Hand-over note after the visit to a university robotics institute.

They need one six-wheeled rover that carries a metal detector ahead of itself, with a camera, to try out mine searching on test lanes with inert targets. Volume is one a year. A small firm will build it to order, so everything must be repairable with hand tools.

**Search**
- Search a strip at least 900 mm wide ahead of the wheels, with the head 40 to 80 mm above the soil.
- The head holds the customer's two air coils, 222 and 124 mm across. Apart from these and their leads, no metal within 150 mm of its centre.
- Leave dye marks near the front: 30 marks of 1 ml per filling.

**On board**
- Customer's detector unit: 140 x 140 x 76 mm on 8 mm feet, M4 threads, 1.05 kg.
- Customer's camera: 82 x 55 x 34 mm, 1/4-20 socket. It is aimed by hand, at the head or around.
- Carry 25 N of instruments, and 0.2 kg extra on the head.

**Ground**
- 0.9 m/s on the flat; climb and hold on 15°, loaded.
- Any one wheel rides over a 30 mm stone. Loaded clearance under the middle is 50 mm.
- Turn round within a 3.5 m circle.
- Damp grass and dust, no rain.

**Handling**
- 12 V supply, half an hour of searching per charge.
- At most 16 kg without instruments. Without its search arm it lies in a 950 x 800 mm van tray.
- A stop on the vehicle and one by radio. Either one, or a lost signal, must stop every drive and hold the vehicle.

Cost matters moderately: a mid-priced research machine, with no money for tooling.

The maker has a general workshop with machine tools, printers, welding and an electronics bench. Outside suppliers do castings, mouldings, sheet work, gears, springs, coatings, heat treatment, circuit boards and catalogue parts.

**Design reasoning**

I start with weight. My first estimate is 12 kg, but a rough sum of the parts comes nearer 14, so I size for 14 kg plus 2.7 kg of load: 164 N. The detector unit is part of the 25 N, but I count the 25 N on top. On 15° the slope pulls with 164 x sin 15° = 42 N, and soft grass adds perhaps 16 N.

**Keeping the head off the soil**

The head hangs more than 400 mm ahead of the front axle, so any pitching is magnified there. Two axles go close together in front, 194 mm apart, under the search arm. The third is 456 mm behind them, under the electronics.

One rigid frame is the simple choice. But each wheel can drop only 118 x (sin 17° - sin 10°) = 14 mm below its resting place, so over a deeper hollow an axle would hang in the air. A free hinge between the sections cures that and spoils the search: if the front wheels drop 30 mm, the short front section tips and the head falls 30 x 607 / 194 = 94 mm, into the soil. With the hinge held straight the figure is 30 x 1063 / 650 = 49 mm, less than the 60 mm under the head.

So I take a hinge with centring struts. Each has one spring of 6.2 N/mm, squeezed by 12 mm to 75 N, that resists both push and pull. Two of them 40 mm below the pins hold 2 x 75 x 0.04 = 6 N m. Beyond that the joint bends, up to 20° each way.

The frame is 20 mm slotted aluminium profile, sawn and screwed through its cores, with laser-cut floors. For one machine that needs no welding jig, and the slots take later brackets. If only a 50 mm strip of the 2 mm floor carries 25 N over 230 mm between the rails, it sees 43 MPa.

**Wheels, springs and steering**

Model-truck tyres of 150 x 92 mm come with foam inserts. Equal wishbones 118 mm long give 61 mm of travel, 47 mm of it upward from rest. Each wheel has two bought oil dampers with springs of 2.06 N/mm, which is about 1 N/mm at the wheel. If the rear wheels take all 25 N, they sink 12 mm and keep 35 mm of upward travel.

The springs reach the end of their travel at 79 to 87 N per wheel, about half the loaded weight. I use that as the load case. With a sideways slide at 0.7 grip, about 300 N comes on the lower arm's pivots.

The arm pivots sit in milled 6061 bulkheads. The lower arms and hub carriers are nylon, sintered from powder, because their shapes would take long to mill. The upper arms are laser-cut aluminium, slim enough to pass between the dampers.

Skid steering would save the linkage. At 0.7 grip it needs 0.7 x 55 x 0.65 / 0.55 = 45 N of opposed thrust per side just to drag the tyres sideways, more than the 43 N one of my motors gives at its rating, and it tears up the lane. I steer the front and rear axles instead and fix the middle one. At 25° on the rear axle the turning centre is 456 / tan 25° = 978 mm from the centreline. A standard servo per axle moves a drag link and two bellcranks. A wheel that catches with 57 N, 28 mm from its kingpin, asks 1.6 N m for a moment; the servo gives 1.2 N m steadily and 2.4 N m at its peak.

**Two motors for six wheels**

Six hub motors would need six brakes and six sets of leads past moving joints. I use one 12 V planetary motor with a spring-applied brake per section, driving through a spur pair (18 and 46 teeth) and bevel gears (16 and 40) to a differential on each axle. The ratio is 6.39, so 830 rpm becomes 130 rpm and 1.02 m/s. Two motors of 0.5 N m push with 2 x 0.5 x 6.39 / 0.075 = 85 N, or about 77 N after gear losses, against the 58 N needed. The front brake alone holds 0.6 x 6.39 / 0.075 = 51 N.

The bevel gears are bought case-hardened, the small gears inside the differentials in sintered steel. The axle cases are sintered nylon with machined joints and bearing seats, packed with grease. Each half shaft has one joint on the arm hinge line and one on the kingpin, so it needs no sliding spline. The output shafts are hardened and ground, since seals and bearings run on them.

**Swinging the pole**

A fixed row of coils across 900 mm would be heavy, and the customer has one coil pair. So one head swings on a turntable. Its centre is 488 mm from the axis; at ±55° the strip is 2 x (488 x sin 55° + 120) = 1039 mm. A sealed 60 x 78 x 10 mm ball bearing carries the pole. A one-turn servo drives it through a 3:1 toothed belt, and solid stops sit at ±56°.

A metal pole would end almost over the coils, so the pole is phenolic laminate tube, 18 mm across with a 2 mm wall, and the head's shell, bolt and gland are nylon. Head and payload weigh about 0.5 kg. With the pole nearly level they need 0.5 x 9.81 x 0.55 = 2.7 N m. A worm gear motor on a toothed sector gives about 5 N m and locks itself. The tilt runs from 4° below the working position to 30° above it.

**Wiring, assembly and service**

A 12 V, 4.5 Ah pack feeds a 20 A fuse and a main switch. The stop button and the radio contact lie in series, and feed the drive relay and both brakes. Most leads cross the section joint in a hump between clips 56 mm either side of it. The detector cable winds round the pole.

Rails, posts and floors go together first, then the gear trains from below, then bulkheads, half shafts, arms, dampers and wheels. Electronics follow, and the sections are then joined. The turntable is built on its deck and lowered as a unit. With its end cap pulled off and the detector cable unplugged, two set screws release the pole.

**Check against the brief**

- Strip: met, 1039 mm. At 60°/s the head needs 3.7 s to swing across and back, so covering the strip without gaps means crawling at about 0.06 m/s.
- Head height: met on level ground, where it rests at 60 mm and the tilt covers 40 to 80. Missed on rough ground: by the sum above, a 30 mm drop of the front wheels brings it down to about 11 mm. A distance sensor on the pole, over 150 mm from the head's centre, must measure the gap to the soil and have the tilt motor correct it; grass may mislead it, which is to be tested. Its mount, its lead and how fast the tilt has to follow are still to be worked out.
- Metal near the head: met, if the four solder tags that join the coils to their cable count as leads. The nearest other metal is a front stub axle, about 200 mm away at the end of the sweep with the wheel turned. Its effect on the signal there is to be tested. Both coils fit: their channels are 13 mm wide, on circles of 222 and 124 mm.
- Dye: 45 ml tank, met on volume. The tube at the nose points to the right and only 18° downward, so where the dye lands is to be tested. A mark shows how far along the lane a find lies, not how far to the side.
- Camera: met; tilt and pan are held by friction.
- Load of 25 N and 0.2 kg: met for the rear floor, 43 MPa against a yield of at least 160 MPa, and for the tilt, 2.7 N m against 5 N m. Not shown for the nylon lower arms and hub carriers: their stress at 87 N per wheel and in the sideways slide must be worked out, with notches and creep. The detector unit, screwed to the rear floor by its M4 feet, is 10 N of the 25 N, and the rear floor has little room left for further boxes. The buyer must tell me the size of the other 15 N before I can place it.
- Speed: met, 1.02 m/s. Climbing 15°: met by calculation, to be tested on grass. Holding: met, 51 N against 42 N.
- Stone: met, 35 mm at the loaded rear wheels. Clearance: met, 68 mm empty and about 56 mm loaded under the solid parts. The tilt motor's lead hangs in a loop beside the front frame, to about 87 mm empty with the pole swung to the right. With the pole straight ahead its upper end comes at least 20 mm nearer, so the loop can sink another 10 mm. If the four front wheels take all 25 N and sink 25 / 4 = 6 mm, that leaves 87 - 10 - 6 = 71 mm. A loop hanging to 60 mm would leave only 44 mm, so I cut the lead short.
- Turning: met, about 2.8 m over the wheels and 3.1 m with the head swung outward. Left and right wheels turn by equal angles, so they scrub a little in tight turns.
- Tray: met, about 845 mm long with the pump hose, and under 700 mm wide even with the wheels turned.
- Mass: met by the rough sum, about 14 kg; to be weighed.
- Half an hour: to be tested. 54 Wh allows 108 W, of which electronics and brakes take about 27 W. Hard driving at 2 x 5 A would empty the pack sooner.
- Stops: met in the circuit for the wheels, steering and tilt, to be tested; missed for the sweep. The sweep servo then has no power, so on a slope the pole can swing by its own weight as far as its stop. A worm gear motor like the tilt's, with a home switch and cut by the same stops, must replace that servo; its belt ratio has to be worked out, and the board needs another motor bridge.
- Weather: dust and damp grass to be tested. Most of the electronics have a roof but open sides, so rain stays excluded. The floor has a window right under the bare computer, which must get a cover against wet from below.
- Repair with hand tools: partly met. Screws, pins and clips release most parts, but tyres are glued to their rims and some bearings are pressed in. A worn tyre has to be cut off and its rim scraped clean before a new one is glued on. The search head's lid is glued over the coils and their solder tags, which can't be reached without cutting it; nylon screws and a seal must replace the glue. A drift to knock old bearings out, and a threaded rod with sleeves to draw new ones in, come with the machine.
- Cost: not costed. Suppliers' prices and workshop hours must be added up and put to the buyer before release. The many machined parts are the price of having no tooling.

One more weak spot: a single set screw on a flat carries each wheel's torque into its half shaft. At a motor's peak that is 1 x 6.39 / 2 = 3.2 N m. I would test that first; if the screw slips, a pin through yoke and shaft must replace it.

The model that follows doesn't have the distance sensor, the sweep's worm gear motor, the screwed and sealed lid of the search head and the cover under the computer yet, and must not be released without them.

design.py (build123d, millimetres) builds the pieces and their assembly, and ends with product, the parts list, where each made piece names the folder of its shop programs. Part 1 of 4:

FILE: design.py
"""Six-wheeled mine-searching rover: two hinged sections, three driven axles, and a detector pole on a turntable."""

from collections import defaultdict
from math import acos, asin, atan2, cos, degrees, hypot, pi, radians, sin, tan

from build123d import *


# ---- Frame: x forward, y to the left
PROFILE, SLOT, SLOT_LIP, CORE_D, CORE_TAP = 20, 5.2, 1.8, 4.2, 13  # 20 x 20 profile, slot 5, core for M5
HALF = PROFILE / 2
SLOT_FLOOR, HEAD_BORE = 3.8, 7.5  # M4 heads are sunk to the slot's floor, and bear on the core
WASHER_T, WIDE_WASHER_D, WIDE_WASHER_T = 0.8, 15, 1.2  # wide washers carry the M5 heads across the slot
KEY_D, KEY_OFF, DOWEL_PRESS = 5, 9.1, 0.02  # dowels in its slot keep a hinge member from twisting
RAIL_Y, RAIL_Z = 115, 120
RAIL_TOP, RAIL_OUT, CROSS_LENGTH = RAIL_Z + HALF, RAIL_Y + HALF, 2 * RAIL_Y - PROFILE
FRONT_X, MIDDLE_X, REAR_X = 97, -97, -553
CROSS_OFF = 36
FRONT_CROSS, REAR_CROSS = (MIDDLE_X - CROSS_OFF, FRONT_X + CROSS_OFF), (-205, REAR_X - CROSS_OFF)  # at the hinge, at the end
FRONT_POSTS, REAR_POSTS = (MIDDLE_X, FRONT_X), (REAR_X, -195)
FRONT_RAIL, REAR_RAIL = (FRONT_CROSS[0] - HALF, FRONT_CROSS[1] + HALF), (REAR_CROSS[1] - HALF, REAR_POSTS[1] + HALF)
POST_LENGTH, SHEET_T, CLEAR_T = 70, 2, 4
DECK_Z, DECK_LENGTH = RAIL_TOP + POST_LENGTH, 266
DECK_TOP, CLEAR_TOP, FLOOR_TOP = DECK_Z + SHEET_T, DECK_Z + CLEAR_T, RAIL_TOP + SHEET_T
FLOOR_Y, FLOOR_SCREW_Y, CABLE_HOLE = 104, 85, 14
FRONT_TABS, REAR_TABS, TAB_W = (22,), (-495, -330), 16  # tabs of the chassis plates on the rails
FRONT_WINDOWS, REAR_WINDOWS = [(-22, 16, -55, 42)], [(-478, -428, -90, 5), (-380, -344, -76, 32), (-300, -232, -44, 24)]
CLIP_OFF, CLIP_Y = 56, 88.8  # cable clips each side of the section joint
CLEAR_REAR, CLEAR_NOTCH = -575, (-542, -330, 16)

# ---- Section joint
HINGE_X = (FRONT_CROSS[0] + REAR_CROSS[0]) / 2
HINGE_REACH = FRONT_CROSS[0] - HALF - HINGE_X
HINGE_Y, HINGE_SCREW_Y, HINGE_STOP, HINGE_ANGLE, HINGE_EAR, HINGE_BASE, HINGE_TAP = 62, 7, 15, 20, 10, 26, 8
PIN_D, BUSH_D, BUSH_FLANGE = 8, 10, 1
PIN_GROOVE_D, CLIP_T = 6, 0.7
HINGE_GRIP = 2 * (HINGE_EAR + BUSH_FLANGE)
STRUT_LENGTH, STRUT_DROP, STRUT_PIVOT = 128, 40, 6  # two centring struts under the hinge hold it straight up to 6 N m
STRUT_ROD_D, STRUT_EYE_W, STRUT_NECK = 12, 6, 9
STRUT_ARM_Y = STRUT_EYE_W / 2 + 0.1
STRUT_D, STRUT_BORE, STRUT_THREAD, STRUT_NOSE_D, STRUT_GUIDE_D = 24, 19, 20, 16, 10.2  # M20 x 1
STRUT_FLOOR, STRUT_SEAT, STRUT_WASHER_T = 13, 34, 1.6
CAP_THREAD, CAP_RELIEF, CAP_FLANGE, CAP_LENGTH, CAP_FLATS = 7, 1.6, 11, 17, 22
CENTRING_D, CENTRING_WIRE, CENTRING_COILS, CENTRING_FITTED, CENTRING_FREE = 17.6, 2.2, 9, 47, 59  # 6.2 N/mm, 75 N as fitted

# ---- Wheels
TYRE_R, TYRE_W, LUG_ROWS = 75, 92, 22
RIM_R, RIM_SEAT, RIM_LIP, RIM_W, SPOKES = 44, 45.8, 48.5, 84, 6
WHEEL_OFFSET = 28  # from the kingpin; the sizes of the hub below count from there too
HUB_BEARINGS, BEARING_W = (12, 18.5), 5
SEAT_686, SEAT_688 = 12.99, 15.96  # press fits in aluminium and in nylon
HEX_AF, HEX_FROM, HEX_TO, HEX_PIN, WEB_TO = 14, 24.3, 30.3, 27, 33.5  # 14 mm model truck wheel hexagon
STUB_D, HEX_BORE, STUB_SHOULDER, STUB_END, RING_LAND = 8, 8.05, 29.5, 42, 10.4

# ---- Suspension: equal, parallel wishbones
ARM_Y, ARM_LENGTH, ARM_Z, ARM_T = 131, 118, 19, 7
DROOP, FULL_DROOP, FULL_BUMP = 10, 17, 13
AXLE_Z = TYRE_R + ARM_LENGTH * sin(radians(DROOP))
UNDER_RAIL, UNDER_FLOOR = RAIL_Z - HALF - AXLE_Z, RAIL_TOP - AXLE_Z
BULKHEAD_W, BULKHEAD_EAR, BULKHEAD_SCREW_X, ARM_LEG, ARM_PLAY, ARM_BORE = 40, 8, 15, 7, 0.3, 4.1
ARM_PIN_D, ARM_PIN_LENGTH, ARM_GROOVE_D, ARM_CLIP_T = 4, 59, 3.2, 0.6
ARM_CLIP_AT = BULKHEAD_W / 2 + ARM_LEG + 2 * ARM_PLAY
BALL_D, BALL_CAP_AT, BALL_SOCKET, CAP_CORE = 8.6, 4.45, 13, 9
BALL_COLLAR, BALL_STUD, STUD_CORE, UPPER_ARM_T = 10, 12, 3.3, 8
ARM_TIP, ARM_TAP = ARM_LENGTH - BALL_COLLAR, BALL_STUD + 1.5
DAMPER_TOP, DAMPER_FOOT = (134, 165), (76, 9)  # y and z on the frame; along and above the lower arm
SLEEVE_D, SLEEVE_LENGTH, EYE_W = 6, 21, 5.8
DAMPER_X = SLEEVE_LENGTH / 2 + 0.2 + EYE_W / 2
DAMPER_COLLAR, DAMPER_END, DAMPER_SHANK, SEAT_T = 22, 60, 13, 2
SPRING_D, SPRING_WIRE, SPRING_COILS = 15.6, 1.8, 17  # 2.06 N/mm
SPRING_FREE = {"front": 89, "middle": 92, "rear": 90}  # each axle's preload keeps both sections level
BRACKET_W, BRACKET_T, BRACKET_SCREW_Z, TONGUE_W = 12, 5, 177, 5

# ---- Half shafts with pin-and-block joints
FORK_D, FORK_GAP, FORK_EAR, FORK_DEPTH, FORK_BACK = 16, 9.2, 6.6, 7.5, 11
BLOCK, BLOCK_T, THICK_PIN, THIN_PIN, WAIST_D = 9, 7, 4, 2, 7
YOKE_BACK, YOKE_SCREW, OUTPUT_BEARING = 17, 12.5, 18
SHAFT_D, SHAFT_FLAT, OUTPUT_FROM, OUTPUT_FLAT, KEY_HOLE = 6, 2.4, 3.2, 7, 5
OUTPUT_TO = ARM_Y - FORK_DEPTH - 0.5
OUTPUT_SEAT = ARM_Y - OUTPUT_BEARING - BEARING_W

# ---- Axle gears, all of module 1
RING_TEETH, BEVEL_TEETH, SIDE_TEETH, SPIDER_TEETH, SPUR_TEETH, PINION_TEETH, SECTOR_TEETH = 40, 16, 16, 10, 46, 18, 102
BACKLASH = 0.08
HALF_WHEEL_TURN = 180 * RING_TEETH / BEVEL_TEETH * SPUR_TEETH / PINION_TEETH  # degrees of the gear motor
CUP_D, CUP_BORE, CUP_IN, CUP_OUT, CUP_BEARING, CUP_SCREW_R, JOURNAL_D = 28, 20, 10.1, 13, 16, 12, 10
CASE_BOLTS, CASE_FLANGE, CASE_NOSE = [(x, s * y) for x, y in ((-20, 20), (31, 13)) for s in (-1, 1)], 4, 35
CASE_DOWELS, CASE_DOWEL_D = [(-13, 20.5), (13, -20.5)], 3
SEAT_6800, NOSE_SEAT, SHIM_T = 18.96, 12.96, 0.5  # the bolted halves nip the bearings, and the shims set the backlash
SEAL_AT, SEAL_D, SEAL_W = 23, 12, 4  # shaft seal DIN 3760, 6 x 12 x 4
SPIDER_SEAT_W, SPIDER_SEAT_END = 10.4, 3.5
SHAFT_FROM, BEVEL_FACE, BEVEL_SCREW, NOSE_BEARING, NOSE_LIP = 16, 6, 24, 28.5, 1.3
SPUR_X, GEAR_W, GEAR_HUB, GEAR_SCREW = 49, 7, 14, 10.5
MOUNT_X, MOUNT_T, MOUNT_SCREWS = 64, 6, (0, 40)
MOTOR_Y, MOTOR_SCREW_R = (SPUR_TEETH + PINION_TEETH) / 2, 14
COVER_R, COVER_WALL, COVER_LUG_T = (26.8, 19), 1.8, 3  # round the spur, round the motor
COUPLING_D, COUPLING_LENGTH, COUPLING_GAP, COUPLING_SCREW, BLOCK_SCREWS = 25, 28, 6, 9, (-6, 6)

# ---- Steering
STEER_ARM, STEER_ANGLE, STUD_H, BALL_END = 28, 25, 6, 16
FRONT_LOCK = round(degrees(atan2(tan(radians(STEER_ANGLE)) * (FRONT_X - MIDDLE_X), MIDDLE_X - REAR_X)))  # all wheels roll about one centre
TIE_ROD_D, TIE_ROD_THREAD, JAM_NUT_T = 4, 8, 2
CRANK_X, CRANK_W, CRANK_T, CRANK_BLOCK, CRANK_BORE, PIVOT_BORE = 2 * STEER_ARM, 12, 6, 12, 6, 4
CRANK_BLOCK_TOP, LEDGE = RAIL_Z - AXLE_Z + CRANK_BLOCK / 2, 3
HORN_R, HORN_T, LINK_T, SERVO_Y, SERVO_Z = 16, 5, 5, -70, 5
SERVO_HOLES, SERVO_FLANGE, SPLINE_TOP = [(x, y) for x in (-14, 34) for y in (-5, 5)], 2.5, 15.5  # standard servo, holes 48 x 10
SERVO_MOUNT_H, SERVO_LEAD = UNDER_FLOOR - SERVO_Z - SERVO_FLANGE, (-13.5, -24)

# ---- Turntable
TURN_X, SWEEP, SWEEP_RANGE = 22, -52, 56  # the controller turns back a degree before each stop
RING_D, RING_T, RING_POST_R, RING_POST_LENGTH = 120, 12, 50, 28
RING_Z = DECK_TOP + RING_POST_LENGTH
RING_TOP = RING_Z + RING_T
SLEW_BORE, SLEW_D, SLEW_W, SLEW_SEAT = 60, 78, 10, 77.98  # bearing 61812 in an N7 seat
RETAINER_BORE, RETAINER_D, RETAINER_SCREW_R = 73, 88, 45.5
RING_POCKET, RING_POCKET_W, RING_POCKET_DEPTH = (22, 68), 14, 7.5  # in its underside, between the posts
HUB_D, HUB_FLANGE, HUB_WEB, HUB_POCKET, HUB_BORE, HUB_SCREW_R = 66, 4, 6, 48, 14, 27
PULLEY_X, BELT_Z, BELT_W, BELT_PITCH, SMALL_TEETH, LARGE_TEETH, SWEEP_SPACER = TURN_X + 81, 208, 10, 2.5, 20, 60, 10.5  # T2.5 belt, 265 long
BELT_TAKE_UP = 1.2  # the servo slides in slots
SWEEP_STOP_Z, SWEEP_STOP_D = RING_Z - 6, 7  # the head of an ISO 4762 M4 inside each side post
SWEEP_LUG_R, SWEEP_LUG_T, SWEEP_LUG_SEAT_R, SWEEP_LUG_LIP = 38.5, 10, 34.5, 3  # lip in degrees

# ---- Pole: x runs down along it from the tilt axis, z square to it
TILT_AT, SLOPE, TILT_RANGE = (-10, 322), 32, (-4, 30)
CHEEK_T, CHEEK_GAP, CHEEK_SCREWS = 6, 21, (-10, 12)
CHEEK_Z = RING_TOP + HUB_FLANGE
TILT_GRIP = CHEEK_GAP + 2 * CHEEK_T
TILT_PINION_Z = TILT_AT[1] - (SECTOR_TEETH + PINION_TEETH) / 2
WORM_HOLES = [(x, y) for x in (-9, 9) for y in (-9, 24)]
SECTOR_T, SECTOR_SPAN, SECTOR_SCREW = 6, (-3, 12), 13  # span in teeth from the mesh
TILT_STOP_R, TILT_SLOT_W = 24, 6
HOME_R, HOME_ANGLE, HOME_FLANGE = TILT_AT[1] - TILT_PINION_Z - WORM_HOLES[1][1], TILT_RANGE[1] + 4, 2.5  # the switch trips 2 degrees before the upper stop
MAGNET_D, MAGNET_T, MAGNET_SEAT = 6, 3, 6.1
BEAM_Z, BEAM_SPAN, CLAMPS_X = 22, (-70, 168), (62, 151)
CLAMP_W, CLAMP_T, CLAMP_TOP, CLAMP_FOOT = 31, 18, 60, 15
POLE_D, POLE_WALL, POLE_BORE, POLE_Z, POLE_FROM = 18, 2, 18.25, 46, -37
HEAD_X, POLE_END, POLE_END_W = 511, (-22, 10), 16
POLE_TO = HEAD_X + POLE_END[0]
HEAD_RINGS, HEAD_RING_W, HEAD_T, HEAD_LID, HEAD_BRIDGE = (111, 62), 18, 14, 1.5, 34
HEAD_EYE, HEAD_EAR, HEAD_BOLT_HOLE = (-40, 30), 5, 6.3
ROD_X, ROD_D, ROD_SPAN, ROD_BLOCK, ROD_BLOCK_Y = -56, 6, (-76, 34), 25, 10.3
CAMERA_LEAN, CAMERA_AT, CAMERA_PAN, CAMERA_SOCKET, CAMERA_PAD = 38, (-15, 3, 47), 140, 20, 4  # from the cross rod; with no pan it looks at the head
CAMERA_HUB, INSERT_D, INSERT_FROM = (-28, -10.3), 5.6, 4

# ---- Equipment
CASE_AT, CASE_SIZE, CASE_FOOT = (-470, -56), (140, 140, 76), 8
CASE_FEET = [(x, y) for x in (-60, 55) for y in (-39, 21)]
CASE_SOCKET = (34, 26)
BATTERY_AT, BATTERY_SIZE, STRAP_T, STRAP_W, STRAP_R, STRAP_SCREW = (-362, -22), (48, 134, 46), 1, 18, 1.5, 76
BATTERY_SOCKET, BATTERY_PLAY, PAD_T, PAD_SQUEEZED = (-14, 24), 0.8, 3, 2
BATTERY_PINS = [(s * (BATTERY_SIZE[0] / 2 + BATTERY_PLAY + 2.1), y) for s in (-1, 1) for y in (-25, 25)]
BOARD_AT, BOARD_SIZE, BOARD_T, BOARD_STAND = (-440, 64), (100, 72), 1.6, 10
BOARD_HOLES = [(x, y) for x in (-45, 45) for y in (-31, 31)]
BOARD_TERMINALS = {name: (-32 + 13 * k, 29) for k, name in enumerate(("supply", "beacon", "pump", "tilt motor", "computer"))}
BOARD_PLUGS = {name: (-30 + 15 * k, y) for y, row in ((-19, ("rear servo", "front servo", "sweep servo", "speed controller")),
               (-29, ("rear encoder", "front encoder", "tilt encoder", "detector", "serial"))) for k, name in enumerate(row)}
BOARD_PLUGS |= {"rear brake": (44.5, 19), "front brake": (45.2, -10), "receiver": (43, -20), "stop switch": (-44.5, 4), "relay coil": (-44.5, -6)}
COMPUTER_AT, COMPUTER_HOLES = (-266, -10), [(x, y) for x in (-43, 43) for y in (-43, 43)]
ROUTER_AT, BEACON_AT, BEACON_SCREW_R, CONTROLLER_X = (-272, 18), (-424, 45), 17, -47
RECEIVER_AT, CLEAT_AT, CLEAT_T, CLEAT_LOOP, TAPE_W = (54, -97), (-23, -25), 1.2, (8, 2.5), 19
TANK_AT, TANK_LUGS = (140, -27), [(FRONT_CROSS[1] - 140, y) for y in (-29, 29)]
PUMP_AT, PUMP_SCREW_Y, PUMP_OUTLET, PUMP_BRACKET_W, PUMP_BRACKET_END = (166, 17, 106), 8, (-6, -13, 6), 28, 182
NOZZLE_D, NOZZLE_WALL, NOZZLE_RUN, NOZZLE_BEND, NOZZLE_R = 3, 0.5, (12, 42), 18, 12
PANEL_Y, PANEL_PITCH, PANEL_HOLE_Z = -35, 32, 156
PANEL_PARTS = {"Stop switch": (-PANEL_PITCH, 16), "Main switch": (0, 12), "Fuse holder": (PANEL_PITCH, 12)}  # place and thread
RELAY_Y, RELAY_BLADES = 40, {30: (0, 6), 87: (0, 22), 85: (8.4, 14), 86: (-8.4, 14)}  # ISO 7588 mini relay

CLEARANCE = {2: 2.4, 3: 3.4, 4: 4.5, 5: 5.5, 6: 6.6}
LEAD = 0.5  # lead-in of seats and bores
ALONG_X, ALONG_Y = Plane.YZ, Plane.ZX  # sketches in (y, z) and in (z, x)
CUT = Mode.SUBTRACT
CENTRE = [(0, 0)]


# ---------------------------------------------------------------- Features


def polar(r, angle):
    return r * cos(radians(angle)), r * sin(radians(angle))


def circle_of(r, count, first=0):
    return [polar(r, first + 360 * k / count) for k in range(count)]


def shifted(points, by):
    return [(x + by[0], y + by[1]) for x, y in points]


def prism(points, start, end, plane=Plane.XY, r=0, mode=Mode.ADD):
    with BuildSketch(plane.offset(start)) as outline:
        with BuildLine():
            Polyline(*points, close=True)
        make_face()
        if r:
            fillet(outline.vertices(), r)
    return extrude(outline.sketch, end - start, dir=plane.z_dir, mode=mode)


def slab(u0, u1, v0, v1, start, end, plane=Plane.XY, r=0, mode=Mode.ADD):
    return prism([(u0, v0), (u1, v0), (u1, v1), (u0, v1)], start, end, plane, r, mode)


def boss(d, start, end, at=CENTRE, plane=Plane.XY, mode=Mode.ADD):
    with BuildSketch(plane.offset(start)) as circles:
        with Locations(*at):
            Circle(d / 2)
    extrude(circles.sketch, end - start, mode=mode)


def bore(d, start, end, at=CENTRE, plane=Plane.XY):
    boss(d, start, end, at, plane, CUT)


def hexagon(across, start, end, mode=Mode.ADD):
    prism(circle_of(across / 2 / cos(pi / 6), 6), start, end, mode=mode)


def strut(a, b, width, start, end, plane=Plane.XY, mode=Mode.ADD):
    """A bar with round ends about a and b."""
    with BuildSketch(plane.offset(start)) as bar:
        SlotCenterPoint(((a[0] + b[0]) / 2, (a[1] + b[1]) / 2), b, width)
    return extrude(bar.sketch, end - start, dir=plane.z_dir, mode=mode)


def arc_slot(r, angles, width, start, end):
    with BuildSketch(Plane.XY.offset(start)) as slot:
        with BuildLine(mode=Mode.PRIVATE):
            middle = CenterArc((0, 0), r, angles[0], angles[1] - angles[0])
        SlotArc(middle, width)
    extrude(slot.sketch, end - start, dir=(0, 0, 1), mode=CUT)


def wrapped(large, small, span, start, end, mode=Mode.ADD):
    """The outline round two circles of these radii, span apart along x."""
    leave = 90 - degrees(asin((large - small) / span))
    with BuildSketch(Plane.XY.offset(start)) as outline:
        with BuildLine():
            a = CenterArc((0, 0), large, leave, 360 - 2 * leave)
            b = CenterArc((span, 0), small, -leave, 2 * leave)
            Line(a @ 1, b @ 0)
            Line(b @ 1, a @ 0)
        make_face()
    extrude(outline.sketch, end - start, dir=(0, 0, 1), mode=mode)


def turned(profile, plane=Plane.XY, mode=Mode.ADD):
    """Revolves (radius, height) about the plane's normal."""
    with BuildSketch(Plane(plane.origin, plane.x_dir, -plane.y_dir)) as half:
        with BuildLine():
            Polyline(*profile, close=True)
        make_face()
    revolve(half.sketch, Axis(plane.origin, plane.z_dir), mode=mode)


def lead_in(d, mouth, way, plane=Plane.XY):
    """Chamfers a bore whose mouth looks toward way * z."""
    floor = mouth - 2 * way * LEAD
    turned([(0, mouth), (d / 2 + LEAD, mouth), (d / 2 - LEAD, floor), (0, floor)], plane, CUT)


def chamfered(d, start, end, lead=0.3):
    return [(0, start), (d / 2 - lead, start), (d / 2, start + lead), (d / 2, end - lead), (d / 2 - lead, end), (0, end)]


def tapered(rows, plane=Plane.XY, ruled=True, mode=Mode.ADD):
    """Lofts rounded rectangles (height, length, width, corner radius)."""
    sections = []
    for height, length, width, r in rows:
        with BuildSketch(plane.offset(height)) as section:
            RectangleRounded(length, width, r)
        sections.append(section.sketch)
    loft(sections, ruled=ruled, mode=mode)


def flat(start, end):
    """The flat of a 6 mm shaft, facing +x."""
    slab(SHAFT_FLAT, SHAFT_D, -SHAFT_D, SHAFT_D, start, end, mode=CUT)


def spline(start, end, grow=0, mode=Mode.ADD):
    """A servo's 25-tooth spline."""
    prism([polar(3 + grow - 0.3 * (k % 2), 7.2 * k) for k in range(50)], start, end, mode=mode)


def tooth_gap(teeth, addendum, dedendum, backlash):
    """The gap between two involute teeth of module 1 and 20 degrees, about +x."""
    pitch, pressure = teeth / 2, radians(20)
    base, root, tip = pitch * cos(pressure), pitch - dedendum, pitch + addendum + 0.2
    low = max(base, root)

    def half_angle(r):
        roll = acos(base / r)
        return degrees((pi / 2 + backlash) / teeth + tan(roll) - roll - tan(pressure) + pressure)

    with BuildSketch(mode=Mode.PRIVATE) as gap:
        with BuildLine():
            for side in (1, -1):
                ThreePointArc(*[polar(r, side * half_angle(r)) for r in (low, (low + tip) / 2, tip)])
                if root < low:
                    Line(polar(root, side * half_angle(low)), polar(low, side * half_angle(low)))
            Line(polar(root, half_angle(low)), polar(root, -half_angle(low)))
            Line(polar(tip, half_angle(tip)), polar(tip, -half_angle(tip)))
        make_face()
    return gap.sketch.face()


def spur_teeth(teeth, width, gaps):
    gap = tooth_gap(teeth, 1, 1.25, BACKLASH)
    extrude([Rot(0, 0, 360 * k / teeth) * gap for k in gaps], width, dir=(0, 0, 1), mode=CUT)


def bevel_gear(teeth, mate, face, back, phase=0):
    """A straight bevel gear with stub teeth and its apex at the origin; back is its section from heel round to toe."""
    cone, distance = atan2(teeth, mate), hypot(teeth, mate) / 2
    toe, virtual = 1 - face / distance, teeth / cos(cone)

    def on_cone(height, part=1):
        return (teeth / 2 + height * cos(cone)) * part, (mate / 2 - height * sin(cone)) * part

    turned([on_cone(-1.4, toe), on_cone(0.8, toe), on_cone(0.8), on_cone(-1.4), *back])
    r, z = on_cone(-virtual / 2)
    heel = Plane((r, 0, z), (cos(cone), 0, -sin(cone)), (sin(cone), 0, cos(cone))) * tooth_gap(virtual, 0.8, 1.05, 0.12).outer_wire()
    gap = Solid.make_loft([heel.transform_geometry(Matrix([[f, 0, 0, 0], [0, f, 0, 0], [0, 0, f, 0]])) for f in (toe - 0.04, 1.03)], ruled=True)
    with PolarLocations(0, teeth, 360 * phase / teeth):
        add(gap, mode=CUT)


def pulley_radius(teeth):
    return teeth * BELT_PITCH / 2 / pi - 0.25


def pulley_teeth(teeth, start, end):
    r = pulley_radius(teeth)
    groove = [(r, -0.9), (r - 0.9, -0.5), (r - 0.9, 0.5), (r, 0.9)]
    prism([polar(q, 360 * k / teeth + degrees(t / r)) for k in range(teeth) for q, t in groove], start, end)


def profile_outline():
    face = [(HALF - 1, HALF), (SLOT / 2, HALF), (SLOT / 2, HALF - SLOT_LIP), (5.6, HALF - SLOT_LIP), (5.6, 6.7), (2.7, SLOT_FLOOR)]
    face += [(-u, v) for u, v in reversed(face)]
    return [(u * c - v * s, u * s + v * c) for c, s in ((1, 0), (0, 1), (-1, 0), (0, -1)) for u, v in face]


def profile(start, end, plane, tapped=(True, True)):
    prism(profile_outline(), start, end, plane)
    bore(CORE_D, start, end, plane=plane)
    for wanted, span in zip(tapped, ((start, start + CORE_TAP), (end - CORE_TAP, end))):
        if wanted:
            bore(5, *span, plane=plane)


def sunk_holes(spots, plane=Plane.XY):
    """Holes for M4 cap screws through a profile."""
    bore(CLEARANCE[4], -HALF, HALF, spots, plane)
    bore(HEAD_BORE, SLOT_FLOOR, HALF, spots, plane)


def damper_foot(droop):
    along, above = DAMPER_FOOT
    a = radians(droop)
    return ARM_Y + along * cos(a) + above * sin(a), AXLE_Z - ARM_Z - along * sin(a) + above * cos(a)


def damper_length(droop):
    y, z = damper_foot(droop)
    return hypot(y - DAMPER_TOP[0], z - DAMPER_TOP[1])


DAMPER_LENGTH, DAMPER_LONG, DAMPER_SHORT = damper_length(DROOP), damper_length(FULL_DROOP), damper_length(-FULL_BUMP)
SPRING_FITTED = DAMPER_LENGTH - DAMPER_COLLAR - DAMPER_SHANK - SEAT_T
TIE_ROD_LENGTH = ARM_LENGTH - 2 * (BALL_END - TIE_ROD_THREAD)


# ---------------------------------------------------------------- Frame


def key_x(crosses):
    return crosses[0] + (KEY_OFF if crosses[1] > crosses[0] else -KEY_OFF)


def rail(span, crosses, posts, axles):
    with BuildPart() as p:
        profile(*span, ALONG_X, (False, False))
        bore(CLEARANCE[5], -HALF, HALF, [(0, x) for x in crosses], ALONG_Y)
        bore(CLEARANCE[5], -HALF, HALF, [(x, 0) for x in posts])
        bore(KEY_D - DOWEL_PRESS, -HALF, HALF, [(0, key_x(crosses))], ALONG_Y)
        sunk_holes([(x + s * BULKHEAD_SCREW_X, 0) for x in axles for s in (-1, 1)])
    return p.part


def make_front_rail():
    return rail(FRONT_RAIL, FRONT_CROSS, FRONT_POSTS, (MIDDLE_X, FRONT_X))


def make_rear_rail():
    return rail(REAR_RAIL, REAR_CROSS, REAR_POSTS, (REAR_X,))


def make_end_member():
    with BuildPart() as p:
        profile(-CROSS_LENGTH / 2, CROSS_LENGTH / 2, ALONG_Y)
    return p.part


def make_hinge_member():
    with BuildPart() as p:
        profile(-CROSS_LENGTH / 2, CROSS_LENGTH / 2, ALONG_Y)
        sunk_holes([(s * HINGE_Y + t * HINGE_SCREW_Y, 0) for s in (-1, 1) for t in (-1, 1)], ALONG_X)
    return p.part


def make_post():
    with BuildPart() as p:
        profile(0, POST_LENGTH, Plane.XY)
    return p.part


def make_ring_post():
    with BuildPart() as p:
        profile(0, RING_POST_LENGTH, Plane.XY)
    return p.part


def servo_holes(x, y, way):
    """A servo's screw holes, with its output at x, y and its case lying toward way * y."""
    return [(x + v, y + way * u) for u, v in SERVO_HOLES]


def drive_holes(x, way):
    """What an axle with its motor and steering servo needs in the chassis plate"""
    screws = CASE_BOLTS + [(MOUNT_X + MOUNT_T / 2, y) for y in MOUNT_SCREWS] + servo_holes(CRANK_X, SERVO_Y, 1)
    bore(CLEARANCE[3], 0, SHEET_T, [(x + way * u, way * v) for u, v in screws])


def floor_screws(crosses, tabs):
    return [(x, s * y) for row, y in ((crosses, FLOOR_SCREW_Y), (tabs, RAIL_Y)) for x in row for s in (-1, 1)]


def chassis_plate(crosses, tabs, windows):
    slab(min(crosses) - HALF, max(crosses) + HALF, -FLOOR_Y, FLOOR_Y, 0, SHEET_T, r=2)
    for x in tabs:
        slab(x - TAB_W / 2, x + TAB_W / 2, 2 - RAIL_OUT, RAIL_OUT - 2, 0, SHEET_T, r=2)
    for window in windows:
        slab(*window, 0, SHEET_T, r=8, mode=CUT)
    bore(CLEARANCE[4], 0, SHEET_T, floor_screws(crosses, tabs))


BOARD_FEET = shifted(BOARD_HOLES, BOARD_AT) + shifted(COMPUTER_HOLES, COMPUTER_AT)
STRAP_FEET = shifted([(0, -STRAP_SCREW), (0, STRAP_SCREW)], BATTERY_AT)
FRONT_CABLE_HOLES, REAR_CABLE_HOLES = [(-75, -60), (5, 60)], [(-365, 70), (-394, -75)]


def make_front_plate():
    with BuildPart() as p:
        chassis_plate(FRONT_CROSS, FRONT_TABS, FRONT_WINDOWS)
        drive_holes(FRONT_X, -1)
        bore(CLEARANCE[3], 0, SHEET_T, shifted(CASE_BOLTS + BLOCK_FEET, (MIDDLE_X, 0)))
        bore(CLEARANCE[4], 0, SHEET_T, shifted(TANK_LUGS, TANK_AT))
        bore(CABLE_HOLE, 0, SHEET_T, FRONT_CABLE_HOLES)
    return p.part


def make_rear_plate():
    with BuildPart() as p:
        chassis_plate(REAR_CROSS, REAR_TABS, REAR_WINDOWS)
        drive_holes(REAR_X, 1)
        bore(CLEARANCE[4], 0, SHEET_T, shifted(CASE_FEET, CASE_AT) + [(REAR_CROSS[1], RELAY_Y)])
        bore(4.2, 0, SHEET_T, BOARD_FEET + shifted(BATTERY_PINS, BATTERY_AT) + STRAP_FEET)  # M3 clinch standoffs and nuts
        bore(CABLE_HOLE, 0, SHEET_T, REAR_CABLE_HOLES)
    return p.part


def make_deck():
    with BuildPart() as p:
        slab(-DECK_LENGTH / 2, DECK_LENGTH / 2, -RAIL_OUT, RAIL_OUT, 0, SHEET_T, r=1)
        bore(CLEARANCE[5], 0, SHEET_T, [(x, s * RAIL_Y) for x in FRONT_POSTS for s in (-1, 1)])
        bore(CLEARANCE[5], 0, SHEET_T, shifted(circle_of(RING_POST_R, 4), (TURN_X, 0)))
        for x, y in servo_holes(PULLEY_X, 0, -1):
            strut((x - BELT_TAKE_UP, y), (x + BELT_TAKE_UP, y), CLEARANCE[3], 0, SHEET_T, mode=CUT)
        bore(14, 0, SHEET_T, [(PULLEY_X, 0)])
        bore(CLEARANCE[3], 0, SHEET_T, [CLEAT_AT])
    return p.part


def make_clear_plate():
    back, front, side = CLEAR_NOTCH
    with BuildPart() as p:
        prism([(CLEAR_REAR, -RAIL_OUT), (back, -RAIL_OUT), (back, side), (front, side), (front, -RAIL_OUT),
               (REAR_RAIL[1], -RAIL_OUT), (REAR_RAIL[1], RAIL_OUT), (CLEAR_REAR, RAIL_OUT)], 0, CLEAR_T, r=2)
        bore(CLEARANCE[5], 0, CLEAR_T, [(x, s * RAIL_Y) for x in REAR_POSTS for s in (-1, 1)])
        bore(CLEARANCE[4], 0, CLEAR_T, shifted(circle_of(BEACON_SCREW_R, 2), BEACON_AT))
        bore(10, 0, CLEAR_T, [BEACON_AT, STRAP_FEET[1]])  # for the beacon's lead, and for the key to the battery strap
    return p.part


def make_hinge_bracket():
    """Its two slanted faces meet the base of its mate at each end of the travel, and its arm carries a centring strut"""
    a, eye_x, eye_z = radians(HINGE_ANGLE), -STRUT_LENGTH / 2, -STRUT_DROP
    nose = [(z, (HINGE_STOP - abs(z) * sin(a)) / cos(a)) for z in (HALF, 6.2, -6.2, -HALF)]
    arm = [(-2, -HINGE_REACH), (-2, -8), (-HALF, -8), (-HALF, -HINGE_STOP), (-18.5, -HINGE_STOP), (eye_z + 16, eye_x + 16), (eye_z + 9, eye_x + 7),
           (eye_z - 7, eye_x + 7), (eye_z - 7, eye_x - 7), (eye_z + 5, eye_x - 7), (-13.2, eye_x + 9), (-13.2, -HINGE_REACH)]
    with BuildPart() as p:
        slab(-HINGE_REACH, -HINGE_STOP, -HINGE_BASE / 2, HINGE_BASE / 2, -HALF, HALF)
        prism([(-HALF, -HINGE_STOP), (HALF, -HINGE_STOP), *nose], BUSH_FLANGE, BUSH_FLANGE + HINGE_EAR, ALONG_Y)
        prism(arm, STRUT_ARM_Y, BUSH_FLANGE + HINGE_EAR, ALONG_Y, 3.2)
        bore(5, 0, HINGE_BASE, [(eye_z, eye_x)], ALONG_Y)
        bore(BUSH_D, 0, HINGE_BASE, plane=ALONG_Y)
        bore(4, -HINGE_REACH, HINGE_TAP - HINGE_REACH, [(s * HINGE_SCREW_Y, 0) for s in (-1, 1)], ALONG_X)
    return p.part


BUSH_R = BUSH_D / 2 + 0.015
HINGE_BUSH_OUTLINE = [(7, 0), (7, BUSH_FLANGE - 0.05), (BUSH_R, BUSH_FLANGE - 0.05), (BUSH_R, 10.5), (BUSH_R - 0.2, 10.9)]
TILT_BUSH_OUTLINE = [(BUSH_R, 0), (BUSH_R, CHEEK_GAP - 0.6), (BUSH_R - 0.2, CHEEK_GAP - 0.2)]


def bush(outline, bore_d):
    with BuildPart() as p:
        turned([(bore_d / 2, outline[0][1]), *outline, (bore_d / 2, outline[-1][1])])
    return p.part


def make_hinge_bush():
    return bush(HINGE_BUSH_OUTLINE, PIN_D)


def make_tilt_bush():
    return bush(TILT_BUSH_OUTLINE, PIN_D)


def pin_outline(grip):
    r = PIN_D / 2 - 0.025
    return [(6, -2), (6, 0), (r, 0), (r, grip + 2.5), (r - 0.5, grip + 3)]


def clip_groove(grip):
    return grip + 0.15, grip + 0.2 + CLIP_T


def headed_pin(grip):
    start, end = clip_groove(grip)
    with BuildPart() as p:
        turned([(0, -2), *pin_outline(grip), (0, grip + 3)])
        turned([(PIN_GROOVE_D / 2, start), (PIN_D, start), (PIN_D, end), (PIN_GROOVE_D / 2, end)], mode=CUT)  # DIN 6799 groove
    return p.part


def make_hinge_pin():
    return headed_pin(HINGE_GRIP)


def make_tilt_pin():
    return headed_pin(TILT_GRIP)


# A centring strut: one preloaded spring lies between two washers on the rod's shoulder screw, and between the barrel's seat and its cap,
# so that pushing and pulling both squeeze it
STRUT_CAP_AT = STRUT_SEAT + CENTRING_FITTED + 2 * STRUT_WASHER_T
STRUT_STROKE = [STRUT_LENGTH * (cos(a) - 1) + 2 * STRUT_DROP * sin(a) for a in (radians(-HINGE_ANGLE / 2), radians(HINGE_ANGLE / 2))]
BARREL_END, BARREL_TAP, STRUT_ROD_END, STRUT_ROD_TAP = STRUT_CAP_AT + CAP_THREAD, CAP_THREAD + 2, STRUT_LENGTH - STRUT_CAP_AT, 11
EYE_R = STRUT_ROD_D / 2
EYE_OUTLINE = [(EYE_R - 1.5, -EYE_R - 0.5), (EYE_R, 1 - EYE_R)]
BARREL_OUTLINE = [*EYE_OUTLINE, (EYE_R, STRUT_NECK), (STRUT_NOSE_D / 2, STRUT_NECK + 2), (STRUT_NOSE_D / 2, STRUT_SEAT - 7), (STRUT_D / 2, STRUT_SEAT - 3)]
STRUT_ROD_OUTLINE = [*EYE_OUTLINE, (EYE_R, STRUT_ROD_END - LEAD), (EYE_R - LEAD, STRUT_ROD_END)]
CAP_SPIGOT = [(STRUT_THREAD / 2 - 0.6, 0), (STRUT_THREAD / 2, 0.6), (STRUT_THREAD / 2, CAP_THREAD), (STRUT_D / 2, CAP_THREAD), (STRUT_D / 2, CAP_FLANGE)]
CAP_NOSE = [(STRUT_NOSE_D / 2, CAP_FLANGE), (STRUT_NOSE_D / 2, CAP_LENGTH - LEAD), (STRUT_NOSE_D / 2 - LEAD, CAP_LENGTH)]
CAP_BORE, CAP_RELIEF_D = STRUT_ROD_D + 0.15, STRUT_THREAD - 1.6


def strut_eye():
    for s in (1, -1):
        slab(s * STRUT_EYE_W / 2, s * STRUT_D, -STRUT_D, STRUT_D, -STRUT_D, STRUT_NECK, mode=CUT)
    bore(STRUT_PIVOT + 0.05, -STRUT_D, STRUT_D, plane=ALONG_X)


def make_strut_barrel():
    with BuildPart() as p:
        turned([(0, EYE_OUTLINE[0][1]), *BARREL_OUTLINE, (STRUT_D / 2, BARREL_END), (0, BARREL_END)])
        strut_eye()
        bore(STRUT_GUIDE_D, STRUT_FLOOR, STRUT_SEAT)
        bore(STRUT_BORE, STRUT_SEAT, BARREL_END)
        bore(STRUT_THREAD, BARREL_END - BARREL_TAP, BARREL_END)
    return p.part


def make_strut_rod():
    with BuildPart() as p:
        turned([(0, EYE_OUTLINE[0][1]), *STRUT_ROD_OUTLINE, (0, STRUT_ROD_END)])
        strut_eye()
        bore(5, STRUT_ROD_END - STRUT_ROD_TAP, STRUT_ROD_END)
    return p.part


def make_strut_cap():
    relief = CAP_THREAD - CAP_RELIEF
    with BuildPart() as p:
        turned([(CAP_BORE / 2, 0), *CAP_SPIGOT, *CAP_NOSE, (CAP_BORE / 2, CAP_LENGTH)])
        turned([(CAP_RELIEF_D / 2, relief), (STRUT_D, relief), (STRUT_D, CAP_THREAD), (CAP_RELIEF_D / 2, CAP_THREAD)], mode=CUT)
        for s in (1, -1):
            slab(s * CAP_FLATS / 2, s * STRUT_D, -STRUT_D, STRUT_D, 0, CAP_LENGTH, mode=CUT)
    return p.part


def make_centring_spring():
    return make_tube(CENTRING_D - 2 * CENTRING_WIRE, CENTRING_D, CENTRING_FITTED)


# ---------------------------------------------------------------- Wheels


def make_tyre():
    side, bead, lip = TYRE_W / 2, RIM_W / 2 - 2, RIM_LIP + 0.3
    lug = [(44, -17), (31, -15), (30, -11), (21, -9), (20, -4), (11, -2), (10, 3), (1, 7),
           (-2, 12), (2, 17), (12, 14), (13, 10), (22, 7.5), (23, 3), (32, 1), (33, -3), (44, -5)]  # across, round

    def both_sides(half):
        return half + [(r, -z) for r, z in reversed(half)]

    with BuildPart() as tread:
        turned(both_sides([(TYRE_R, 15), (73, 28), (70, 37), (65, 42.5), (63, 40), (66.5, 34), (69.5, 13)]))
    with BuildPart() as p:
        with BuildSketch(Plane.XZ):
            with BuildLine():
                Polyline(both_sides([(lip, side - 3.5), (lip, bead), (RIM_SEAT, bead)]))
                Polyline(both_sides([(63.5, 43), (68.5, 35), (TYRE_R - 3.5, 17)]))
                for s in (1, -1):
                    ThreePointArc((lip, s * (side - 3.5)), (56.5, s * side), (63.5, s * 43))
            make_face()
        revolve()
        turned(both_sides([(0, 37), (lip + 3, 37), (lip + 4, 42), (60, 42), (65, 35), (TYRE_R - 7, 12)]), mode=CUT)
        left, right = (prism([(s * w, -t) for w, t in lug], 50, TYRE_R + 1, ALONG_Y, mode=Mode.PRIVATE) & tread.part for s in (1, -1))
        with PolarLocations(0, LUG_ROWS):
            add([left, Rot(0, 0, 180 / LUG_ROWS) * right])
    return p.part


def make_tyre_foam():
    with BuildPart() as p:
        turned([(RIM_SEAT + 0.1, -36), (64, -36), (TYRE_R - 7, -12), (TYRE_R - 7, 12), (64, 36), (RIM_SEAT + 0.1, 36)])
    return p.part


def make_rim():
    edge, back, web = RIM_W / 2, HEX_FROM - WHEEL_OFFSET, WEB_TO - WHEEL_OFFSET
    with BuildPart() as p:
        turned([(RIM_R, -edge), (RIM_LIP, -edge), (RIM_LIP, 2 - edge), (RIM_SEAT, 2 - edge), (RIM_SEAT, edge - 2),
                (RIM_LIP, edge - 2), (RIM_LIP, edge), (RIM_R + 1.5, edge + 0.8), (RIM_R, edge - 1)])
        turned([(0, back), (12, back), (12, web - 2.5), (RIM_R + 1, 9), (RIM_R + 1, 11), (12, web), (0, web)])
        rib = [(back, 11), (back, RIM_R + 0.5), (edge - 3, RIM_R + 0.5), (edge - 7, 41), (20, 38), (13, 30), (web + 2, 11)]
        for offset in (-4, 4):
            blade = prism(rib, offset - 1.2, offset + 1.2, ALONG_Y, mode=Mode.PRIVATE)
            with PolarLocations(0, SPOKES):
                add(blade)
        window = prism([(22, -3), (40, -9), (40, 9), (22, 3)], back, 14, r=2, mode=Mode.PRIVATE)
        with PolarLocations(0, SPOKES, 180 / SPOKES):
            add(window, mode=CUT)
        hexagon(HEX_AF + 0.3, back, HEX_TO - WHEEL_OFFSET, CUT)
        bore(CLEARANCE[5], back, web)
    return p.part


def make_wheel_hexagon():
    nose = HUB_BEARINGS[1] + BEARING_W
    with BuildPart() as p:
        hexagon(HEX_AF, HEX_FROM, HEX_TO)
        boss(RING_LAND, nose, HEX_FROM)
        bore(HEX_BORE, nose, HEX_TO)
        bore(THIN_PIN + 0.05, -HEX_AF, HEX_AF, [(HEX_PIN, 0)], ALONG_Y)
    return p.part


SPACER_OUTLINE, SPACER_BORE = [(RING_LAND / 2, HUB_BEARINGS[0] + BEARING_W), (RING_LAND / 2, HUB_BEARINGS[1])], STUB_D + 0.2


def make_bearing_spacer():
    return bush(SPACER_OUTLINE, SPACER_BORE)


# ---------------------------------------------------------------- Half shafts


def fork(at, way, pin):
    """Leaves two ears with a pin hole along y; the fork's back lies toward way * z."""
    span = sorted((at - way * FORK_EAR, at + way * FORK_DEPTH))
    slab(-FORK_D, FORK_D, -FORK_GAP / 2, FORK_GAP / 2, *span, mode=CUT)
    for s in (1, -1):
        slab(s * FORK_EAR / 2, s * FORK_D, -FORK_D, FORK_D, *span, mode=CUT)
    bore(pin, -FORK_D, FORK_D, [(at, 0)], ALONG_Y)


FORK_R, FORK_TIP = FORK_D / 2, -FORK_EAR / 2
STUB_OUTLINE = [(FORK_R, FORK_TIP), (FORK_R, FORK_BACK), (RING_LAND / 2, FORK_BACK), (RING_LAND / 2, HUB_BEARINGS[0]), (STUB_D / 2, HUB_BEARINGS[0]),
                (STUB_D / 2, STUB_SHOULDER - 0.4), (STUB_D / 2 - 0.4, STUB_SHOULDER), (2.5, STUB_SHOULDER), (2.5, STUB_END - 0.6), (1.9, STUB_END)]
YOKE_OUTLINE = [(FORK_R, FORK_TIP), (FORK_R, YOKE_BACK - 0.5), (FORK_R - 0.5, YOKE_BACK), (4, YOKE_BACK), (4, OUTPUT_BEARING)]


def make_stub_axle():
    with BuildPart() as p:
        turned([(0, FORK_TIP), *STUB_OUTLINE, (0, STUB_END)])
        fork(0, 1, THIN_PIN + 0.05)
        bore(THIN_PIN - DOWEL_PRESS, -STUB_D, STUB_D, [(HEX_PIN, 0)], ALONG_Y)
    return p.part


def make_yoke():
    with BuildPart() as p:
        turned([(SHAFT_D / 2, FORK_TIP), *YOKE_OUTLINE, (SHAFT_D / 2, OUTPUT_BEARING)])
        fork(0, 1, THIN_PIN + 0.05)
        bore(4, -FORK_D, 0, [(YOKE_SCREW, 0)], ALONG_Y)
    return p.part


def make_half_shaft():
    end = [(0, FORK_TIP), (FORK_R, FORK_TIP), (FORK_R, FORK_BACK), (WAIST_D / 2, FORK_BACK)]
    with BuildPart() as p:
        turned(end + [(r, ARM_LENGTH - z) for r, z in reversed(end)])
        fork(0, 1, THICK_PIN)
        fork(ARM_LENGTH, -1, THICK_PIN)
    return p.part


def make_joint_block():
    with BuildPart() as p:
        Box(BLOCK, BLOCK, BLOCK_T)
        bore(THICK_PIN, -BLOCK, BLOCK, plane=ALONG_X)
        bore(THIN_PIN - DOWEL_PRESS, -BLOCK, BLOCK, plane=ALONG_Y)
    return p.part


JOINT_PIN_PROFILE = chamfered(THICK_PIN - 0.04, -7.7, 7.7)


def make_joint_pin():
    with BuildPart() as p:
        turned(JOINT_PIN_PROFILE)
        bore(THIN_PIN + 0.05, -THICK_PIN, THICK_PIN, plane=ALONG_Y)
    return p.part


OUTPUT_FLATS = [(OUTPUT_FROM, OUTPUT_FROM + OUTPUT_FLAT), (OUTPUT_TO - OUTPUT_FLAT, OUTPUT_TO)]


def make_output_shaft():
    """The end of its inner flat stops on the side gear."""
    with BuildPart() as p:
        turned(chamfered(SHAFT_D, OUTPUT_FROM, OUTPUT_TO))
        for span in OUTPUT_FLATS:
            flat(*span)
    return p.part

# ---------------------------------------------------------------- Suspension


def make_bulkhead():
    """Its origin is the inner universal joint, midway between the two arm pins."""
    side, back, step, middle = BULKHEAD_W / 2, RAIL_Y - HALF - ARM_Y, RAIL_OUT - ARM_Y, RAIL_Y - ARM_Y
    lug = ARM_Z + 5
    with BuildPart() as p:
        prism([(step, -lug), (5, -lug), (5, -12), (-2, -12), (-2, 12), (5, 12), (5, lug), (step, lug)], -side, side, ALONG_X)
        prism([(UNDER_RAIL, -side), (4, -side), (-12, -6), (-12, 6), (4, side), (UNDER_RAIL, side)], back, step, ALONG_Y)
        for s in (1, -1):
            slab(s * UNDER_RAIL, s * 2 * lug, BULKHEAD_EAR - side, side - BULKHEAD_EAR, step, 5, ALONG_Y, 4.2, CUT)  # leaves two ears for each pin
        bore(FORK_D + 2, 0.5 - OUTPUT_BEARING, 0, plane=ALONG_Y)
        bore(SEAT_686, -OUTPUT_BEARING - BEARING_W, 0, plane=ALONG_Y)  # bearing 686
        bore(11, back, 0, plane=ALONG_Y)
        lead_in(SEAT_686, 0.5 - OUTPUT_BEARING, 1, ALONG_Y)
        bore(KEY_HOLE, -lug, 0, [(0, -YOKE_SCREW)])  # for the yoke's set screw and its key
        bore(ARM_PIN_D + 0.05, -side, side, [(0, -ARM_Z), (0, ARM_Z)], ALONG_X)
        bore(4, UNDER_RAIL - 8, UNDER_RAIL, [(s * BULKHEAD_SCREW_X, middle) for s in (-1, 1)])
        bore(WIDE_WASHER_D + 1, UNDER_RAIL - 4.3, UNDER_RAIL, [(0, middle)])  # room for the post's screw and washer
    return p.part


ARM_GROOVES = [sorted((s * ARM_CLIP_AT, s * (ARM_CLIP_AT + ARM_CLIP_T + 0.05))) for s in (1, -1)]  # DIN 6799


def make_arm_pin():
    with BuildPart() as p:
        turned(chamfered(ARM_PIN_D, -ARM_PIN_LENGTH / 2, ARM_PIN_LENGTH / 2))
        for start, end in ARM_GROOVES:
            turned([(ARM_GROOVE_D / 2, start), (ARM_PIN_D, start), (ARM_PIN_D, end), (ARM_GROOVE_D / 2, end)], mode=CUT)
    return p.part


def make_upper_arm():
    """Of aluminium plate, since its stem must be slim to pass between the dampers."""
    inside, outside, stem, head = BULKHEAD_W / 2 + ARM_PLAY, BULKHEAD_W / 2 + ARM_PLAY + ARM_LEG, ARM_LEG / 2, 4.5
    half = [(inside, 8.5), (inside, -head), (outside, -head), (outside, 9.5), (stem, 32.5), (stem, ARM_TIP - 22), (head, ARM_TIP - 16), (head, ARM_TIP)]
    with BuildPart() as p:
        prism([(0, 28), *half, *[(-x, y) for x, y in reversed(half)]], 0, UPPER_ARM_T, r=1.5)
        bore(4, ARM_TIP - ARM_TAP, ARM_TIP, [(UPPER_ARM_T / 2, 0)], ALONG_Y)
        bore(ARM_BORE, -BULKHEAD_W, BULKHEAD_W, [(0, UPPER_ARM_T / 2)], ALONG_X)
    return p.part


def make_lower_arm():
    (along, above), leg, crotch = DAMPER_FOOT, BULKHEAD_W / 2 + ARM_PLAY + ARM_LEG / 2, 88
    with BuildPart() as p:
        for s in (1, -1):
            strut((s * 21, 22), (-s * 12, 53), 4, -2.5, 2.5)
        prism([(along - 11, 0), (along + 11, 0), (along + 4, above), (along - 4, above)], -5, 5, ALONG_X)
        boss(10, -5, 5, [DAMPER_FOOT], ALONG_X)
        for s in (1, -1):
            slab(s * leg - ARM_LEG / 2, s * leg + ARM_LEG / 2, 0, 18, -ARM_T / 2, ARM_T / 2)
            strut((s * (leg - 0.2), 18), (s * 0.5, crotch), ARM_LEG - 0.5, -ARM_T / 2, ARM_T / 2)
            turned(chamfered(9, s * leg - ARM_LEG / 2, s * leg + ARM_LEG / 2, LEAD), ALONG_X)
        slab(-4, 4, crotch - 2, crotch + 5, -ARM_T / 2, ARM_T / 2)
        turned([(0, along - 2), (3, along - 2), (5.8, along + 4), (4.5, ARM_TIP), (0, ARM_TIP)], ALONG_Y)
        bore(STUD_CORE, ARM_TIP - ARM_TAP, ARM_TIP, plane=ALONG_Y)  # printed at the core of M4 and then tapped
        bore(ARM_BORE, -BULKHEAD_W, BULKHEAD_W, plane=ALONG_X)
        bore(SLEEVE_D, -5, 5, [DAMPER_FOOT], ALONG_X)
    return p.part


def make_hub_carrier():
    """Its origin is the outer universal joint; it has a steering arm each way and so fits either side."""
    sockets, (inner, outer), seat = [(-ARM_Z, 0), (ARM_Z, 0)], HUB_BEARINGS, SEAT_688 / 2
    with BuildPart() as p:
        boss(23, 9, outer + BEARING_W, plane=ALONG_Y)
        boss(16, -3.5, BALL_SOCKET, sockets, ALONG_Y)
        slab(-6, 6, 9, BALL_SOCKET, -ARM_Z, ARM_Z)
        prism([(BALL_SOCKET, -13.5), (22, -10), (22, 10), (BALL_SOCKET, 13.5)], -5, 5, ALONG_X)
        for s in (1, -1):
            strut((s * 11, 17), (s * STEER_ARM, 0), 9, -ARM_T, 0)
        bore(4.2, -ARM_T, 0, [(-STEER_ARM, 0), (STEER_ARM, 0)])  # heat-set insert M3
        turned([(0, 0), (8.8, 0), (8.8, inner - 0.8), (seat, inner), (seat, inner + BEARING_W), (7, inner + BEARING_W), (7, outer), (seat, outer),
                (seat, outer + BEARING_W), (0, outer + BEARING_W)], ALONG_Y, CUT)  # two bearings 688
        lead_in(SEAT_688, outer + BEARING_W, 1, ALONG_Y)
        for z, _ in sockets:
            with Locations((0, 0, z)):
                Sphere(BALL_CAP_AT, rotation=(90, 0, 0), mode=CUT)
            turned([(0, -3.5), (4.3, -3.5), (3.6, -2.3), (3.6, -0.3), (CAP_CORE / 2, -0.3), (CAP_CORE / 2, BALL_SOCKET), (0, BALL_SOCKET)],
                   ALONG_Y.shift_origin((0, 0, z)), CUT)  # printed at the core of M10 x 1 and then tapped
    return p.part


def make_pivot_ball():
    """A key in its socket screws it in up to the collar, which sets the arm's length"""
    tip = -BALL_COLLAR - BALL_STUD
    with BuildPart() as p:
        Sphere(BALL_D / 2)
        turned([(0, tip), (1.6, tip), (2, tip + 0.4), (2, -BALL_COLLAR), (3, -BALL_COLLAR), (3, 1 - BALL_COLLAR), (1.6, 3 - BALL_COLLAR), (1.6, 0), (0, 0)])
        hexagon(2.5, 1, BALL_D, CUT)
    return p.part


def make_ball_cap():
    """It is hollow, for the key to the ball"""
    with BuildPart() as p:
        turned(chamfered(10, 0, 8, 0.6))
        boss(BALL_D, -1.8, 0)
        with Locations((0, 0, -BALL_CAP_AT)):
            Sphere(BALL_CAP_AT, mode=CUT)
        bore(3.2, -2, 8)
        hexagon(5, 4, 8, CUT)
    return p.part


def make_shock_bracket():
    """Its origin is the dampers' upper eye."""
    back, screw = RAIL_OUT - DAMPER_TOP[0], BRACKET_SCREW_Z - DAMPER_TOP[1]
    with BuildPart() as p:
        prism([(back, -6), (5.5, -6), (5.5, 6), (back + BRACKET_T, 6), (back + BRACKET_T, screw + 6), (back, screw + 6)], -BRACKET_W / 2, BRACKET_W / 2, ALONG_X)
        fillet([e for e in p.edges().filter_by(Axis.X) if e.center().Y > back + 1 and e.center().Z < screw], 3.2)
        prism([(back, -6), (back - 1.2, -6), (back - 1.2, 2), (back, 6.5)], -TONGUE_W / 2, TONGUE_W / 2, ALONG_X)  # tongue in the post's slot
        bore(SLEEVE_D, -BRACKET_W, BRACKET_W, plane=ALONG_X)
        bore(CLEARANCE[4], back, 0, [(screw, 0)], ALONG_Y)
        bore(8, back + BRACKET_T, 6, [(screw, 0)], ALONG_Y)
    return p.part


SLEEVE_PROFILE = chamfered(SLEEVE_D + 0.03, -SLEEVE_LENGTH / 2, SLEEVE_LENGTH / 2)
SLEEVE_TAP = 8


def make_damper_sleeve():
    end = SLEEVE_LENGTH / 2
    with BuildPart() as p:
        turned(SLEEVE_PROFILE)
        bore(2.5, -end, end)
        bore(3, -end, SLEEVE_TAP - end)
        bore(3, end - SLEEVE_TAP, end)
    return p.part


PISTON_T, PISTON_OUT = 3, DAMPER_END - 7


def make_damper_body():
    with BuildPart() as p:
        turned([(0, 3), (2.8, 3), (2.8, 6), (6.5, 8), (6.5, 15), (5.7, 15), (5.7, 18), (7.7, 18), (7.7, DAMPER_COLLAR), (5.7, DAMPER_COLLAR),
                (5.7, DAMPER_END - 5), (4.5, DAMPER_END), (0, DAMPER_END)])
        boss(9, -EYE_W / 2, EYE_W / 2, plane=ALONG_X)
        bore(4.05, -EYE_W, EYE_W, plane=ALONG_X)
        bore(9.5, PISTON_OUT - PISTON_T - (DAMPER_LONG - DAMPER_SHORT), PISTON_OUT)
        bore(3.1, PISTON_OUT, DAMPER_END)
    return p.part


def make_damper_rod():
    piston = DAMPER_LONG - PISTON_OUT
    with BuildPart() as p:
        turned([(0, 3), (2.8, 3), (2.8, DAMPER_SHANK), (1.5, DAMPER_SHANK), (1.5, piston), (4.7, piston), (4.7, piston + PISTON_T), (0, piston + PISTON_T)])
        boss(9, -EYE_W / 2, EYE_W / 2, plane=ALONG_X)
        bore(4.05, -EYE_W, EYE_W, plane=ALONG_X)
    return p.part


def make_spring_seat():
    """Slips over the rod from the side and drops over the eye's shank, where the spring keeps it."""
    with BuildPart() as p:
        turned([(1.7, 0), (2.95, 0), (2.95, -1.5), (5, -1.5), (7.8, 0.5), (7.8, SEAT_T), (5.8, SEAT_T), (5.8, SEAT_T + 1), (1.7, SEAT_T + 1)])
        slab(0, SPRING_D, -1.6, 1.6, -2, SEAT_T + 1, mode=CUT)
    return p.part


def coil_spring():
    with BuildPart() as p:
        boss(SPRING_D, 0, SPRING_FITTED)
        bore(SPRING_D - 2 * SPRING_WIRE, 0, SPRING_FITTED)
    return p.part


def make_front_spring():
    return coil_spring()


def make_middle_spring():
    return coil_spring()


def make_rear_spring():
    return coil_spring()


# ---------------------------------------------------------------- Steering


def make_tie_rod():
    with BuildPart() as p:
        turned(chamfered(TIE_ROD_D, 0, TIE_ROD_LENGTH, 0.5))
    return p.part


def make_ball_stud():
    with BuildPart() as p:
        Sphere(2.9)
        turned([(0, -STUD_H - 5.5), (1.5, -STUD_H - 5.5), (1.5, -STUD_H), (1.3, 1.3 - STUD_H), (1.3, 0), (0, 0)])
        hexagon(5, -STUD_H, 1.1 - STUD_H)
    return p.part


def make_ball_end():
    with BuildPart() as p:
        boss(9, -1.6, 1.6)
        turned([(0, 3.5), (1.5, 3.5), (3.1, 7), (3.1, BALL_END), (0, BALL_END)], ALONG_Y)
        Sphere(2.96, mode=CUT)
        bore(TIE_ROD_D, BALL_END - TIE_ROD_THREAD - 1, BALL_END, plane=ALONG_Y)
    return p.part


CRANK_SPAN, CRANK_CORNER = (-STEER_ARM - 4.5, 6), 2


def make_bellcrank():
    with BuildPart() as p:
        slab(-CRANK_W / 2, CRANK_W / 2, -CRANK_T, 0, *CRANK_SPAN, ALONG_X, CRANK_CORNER)
        bore(CRANK_BORE, -CRANK_T, 0)
        bore(3, -CRANK_T, 0, [(-HORN_R, 0), (-STEER_ARM, 0)])
    return p.part
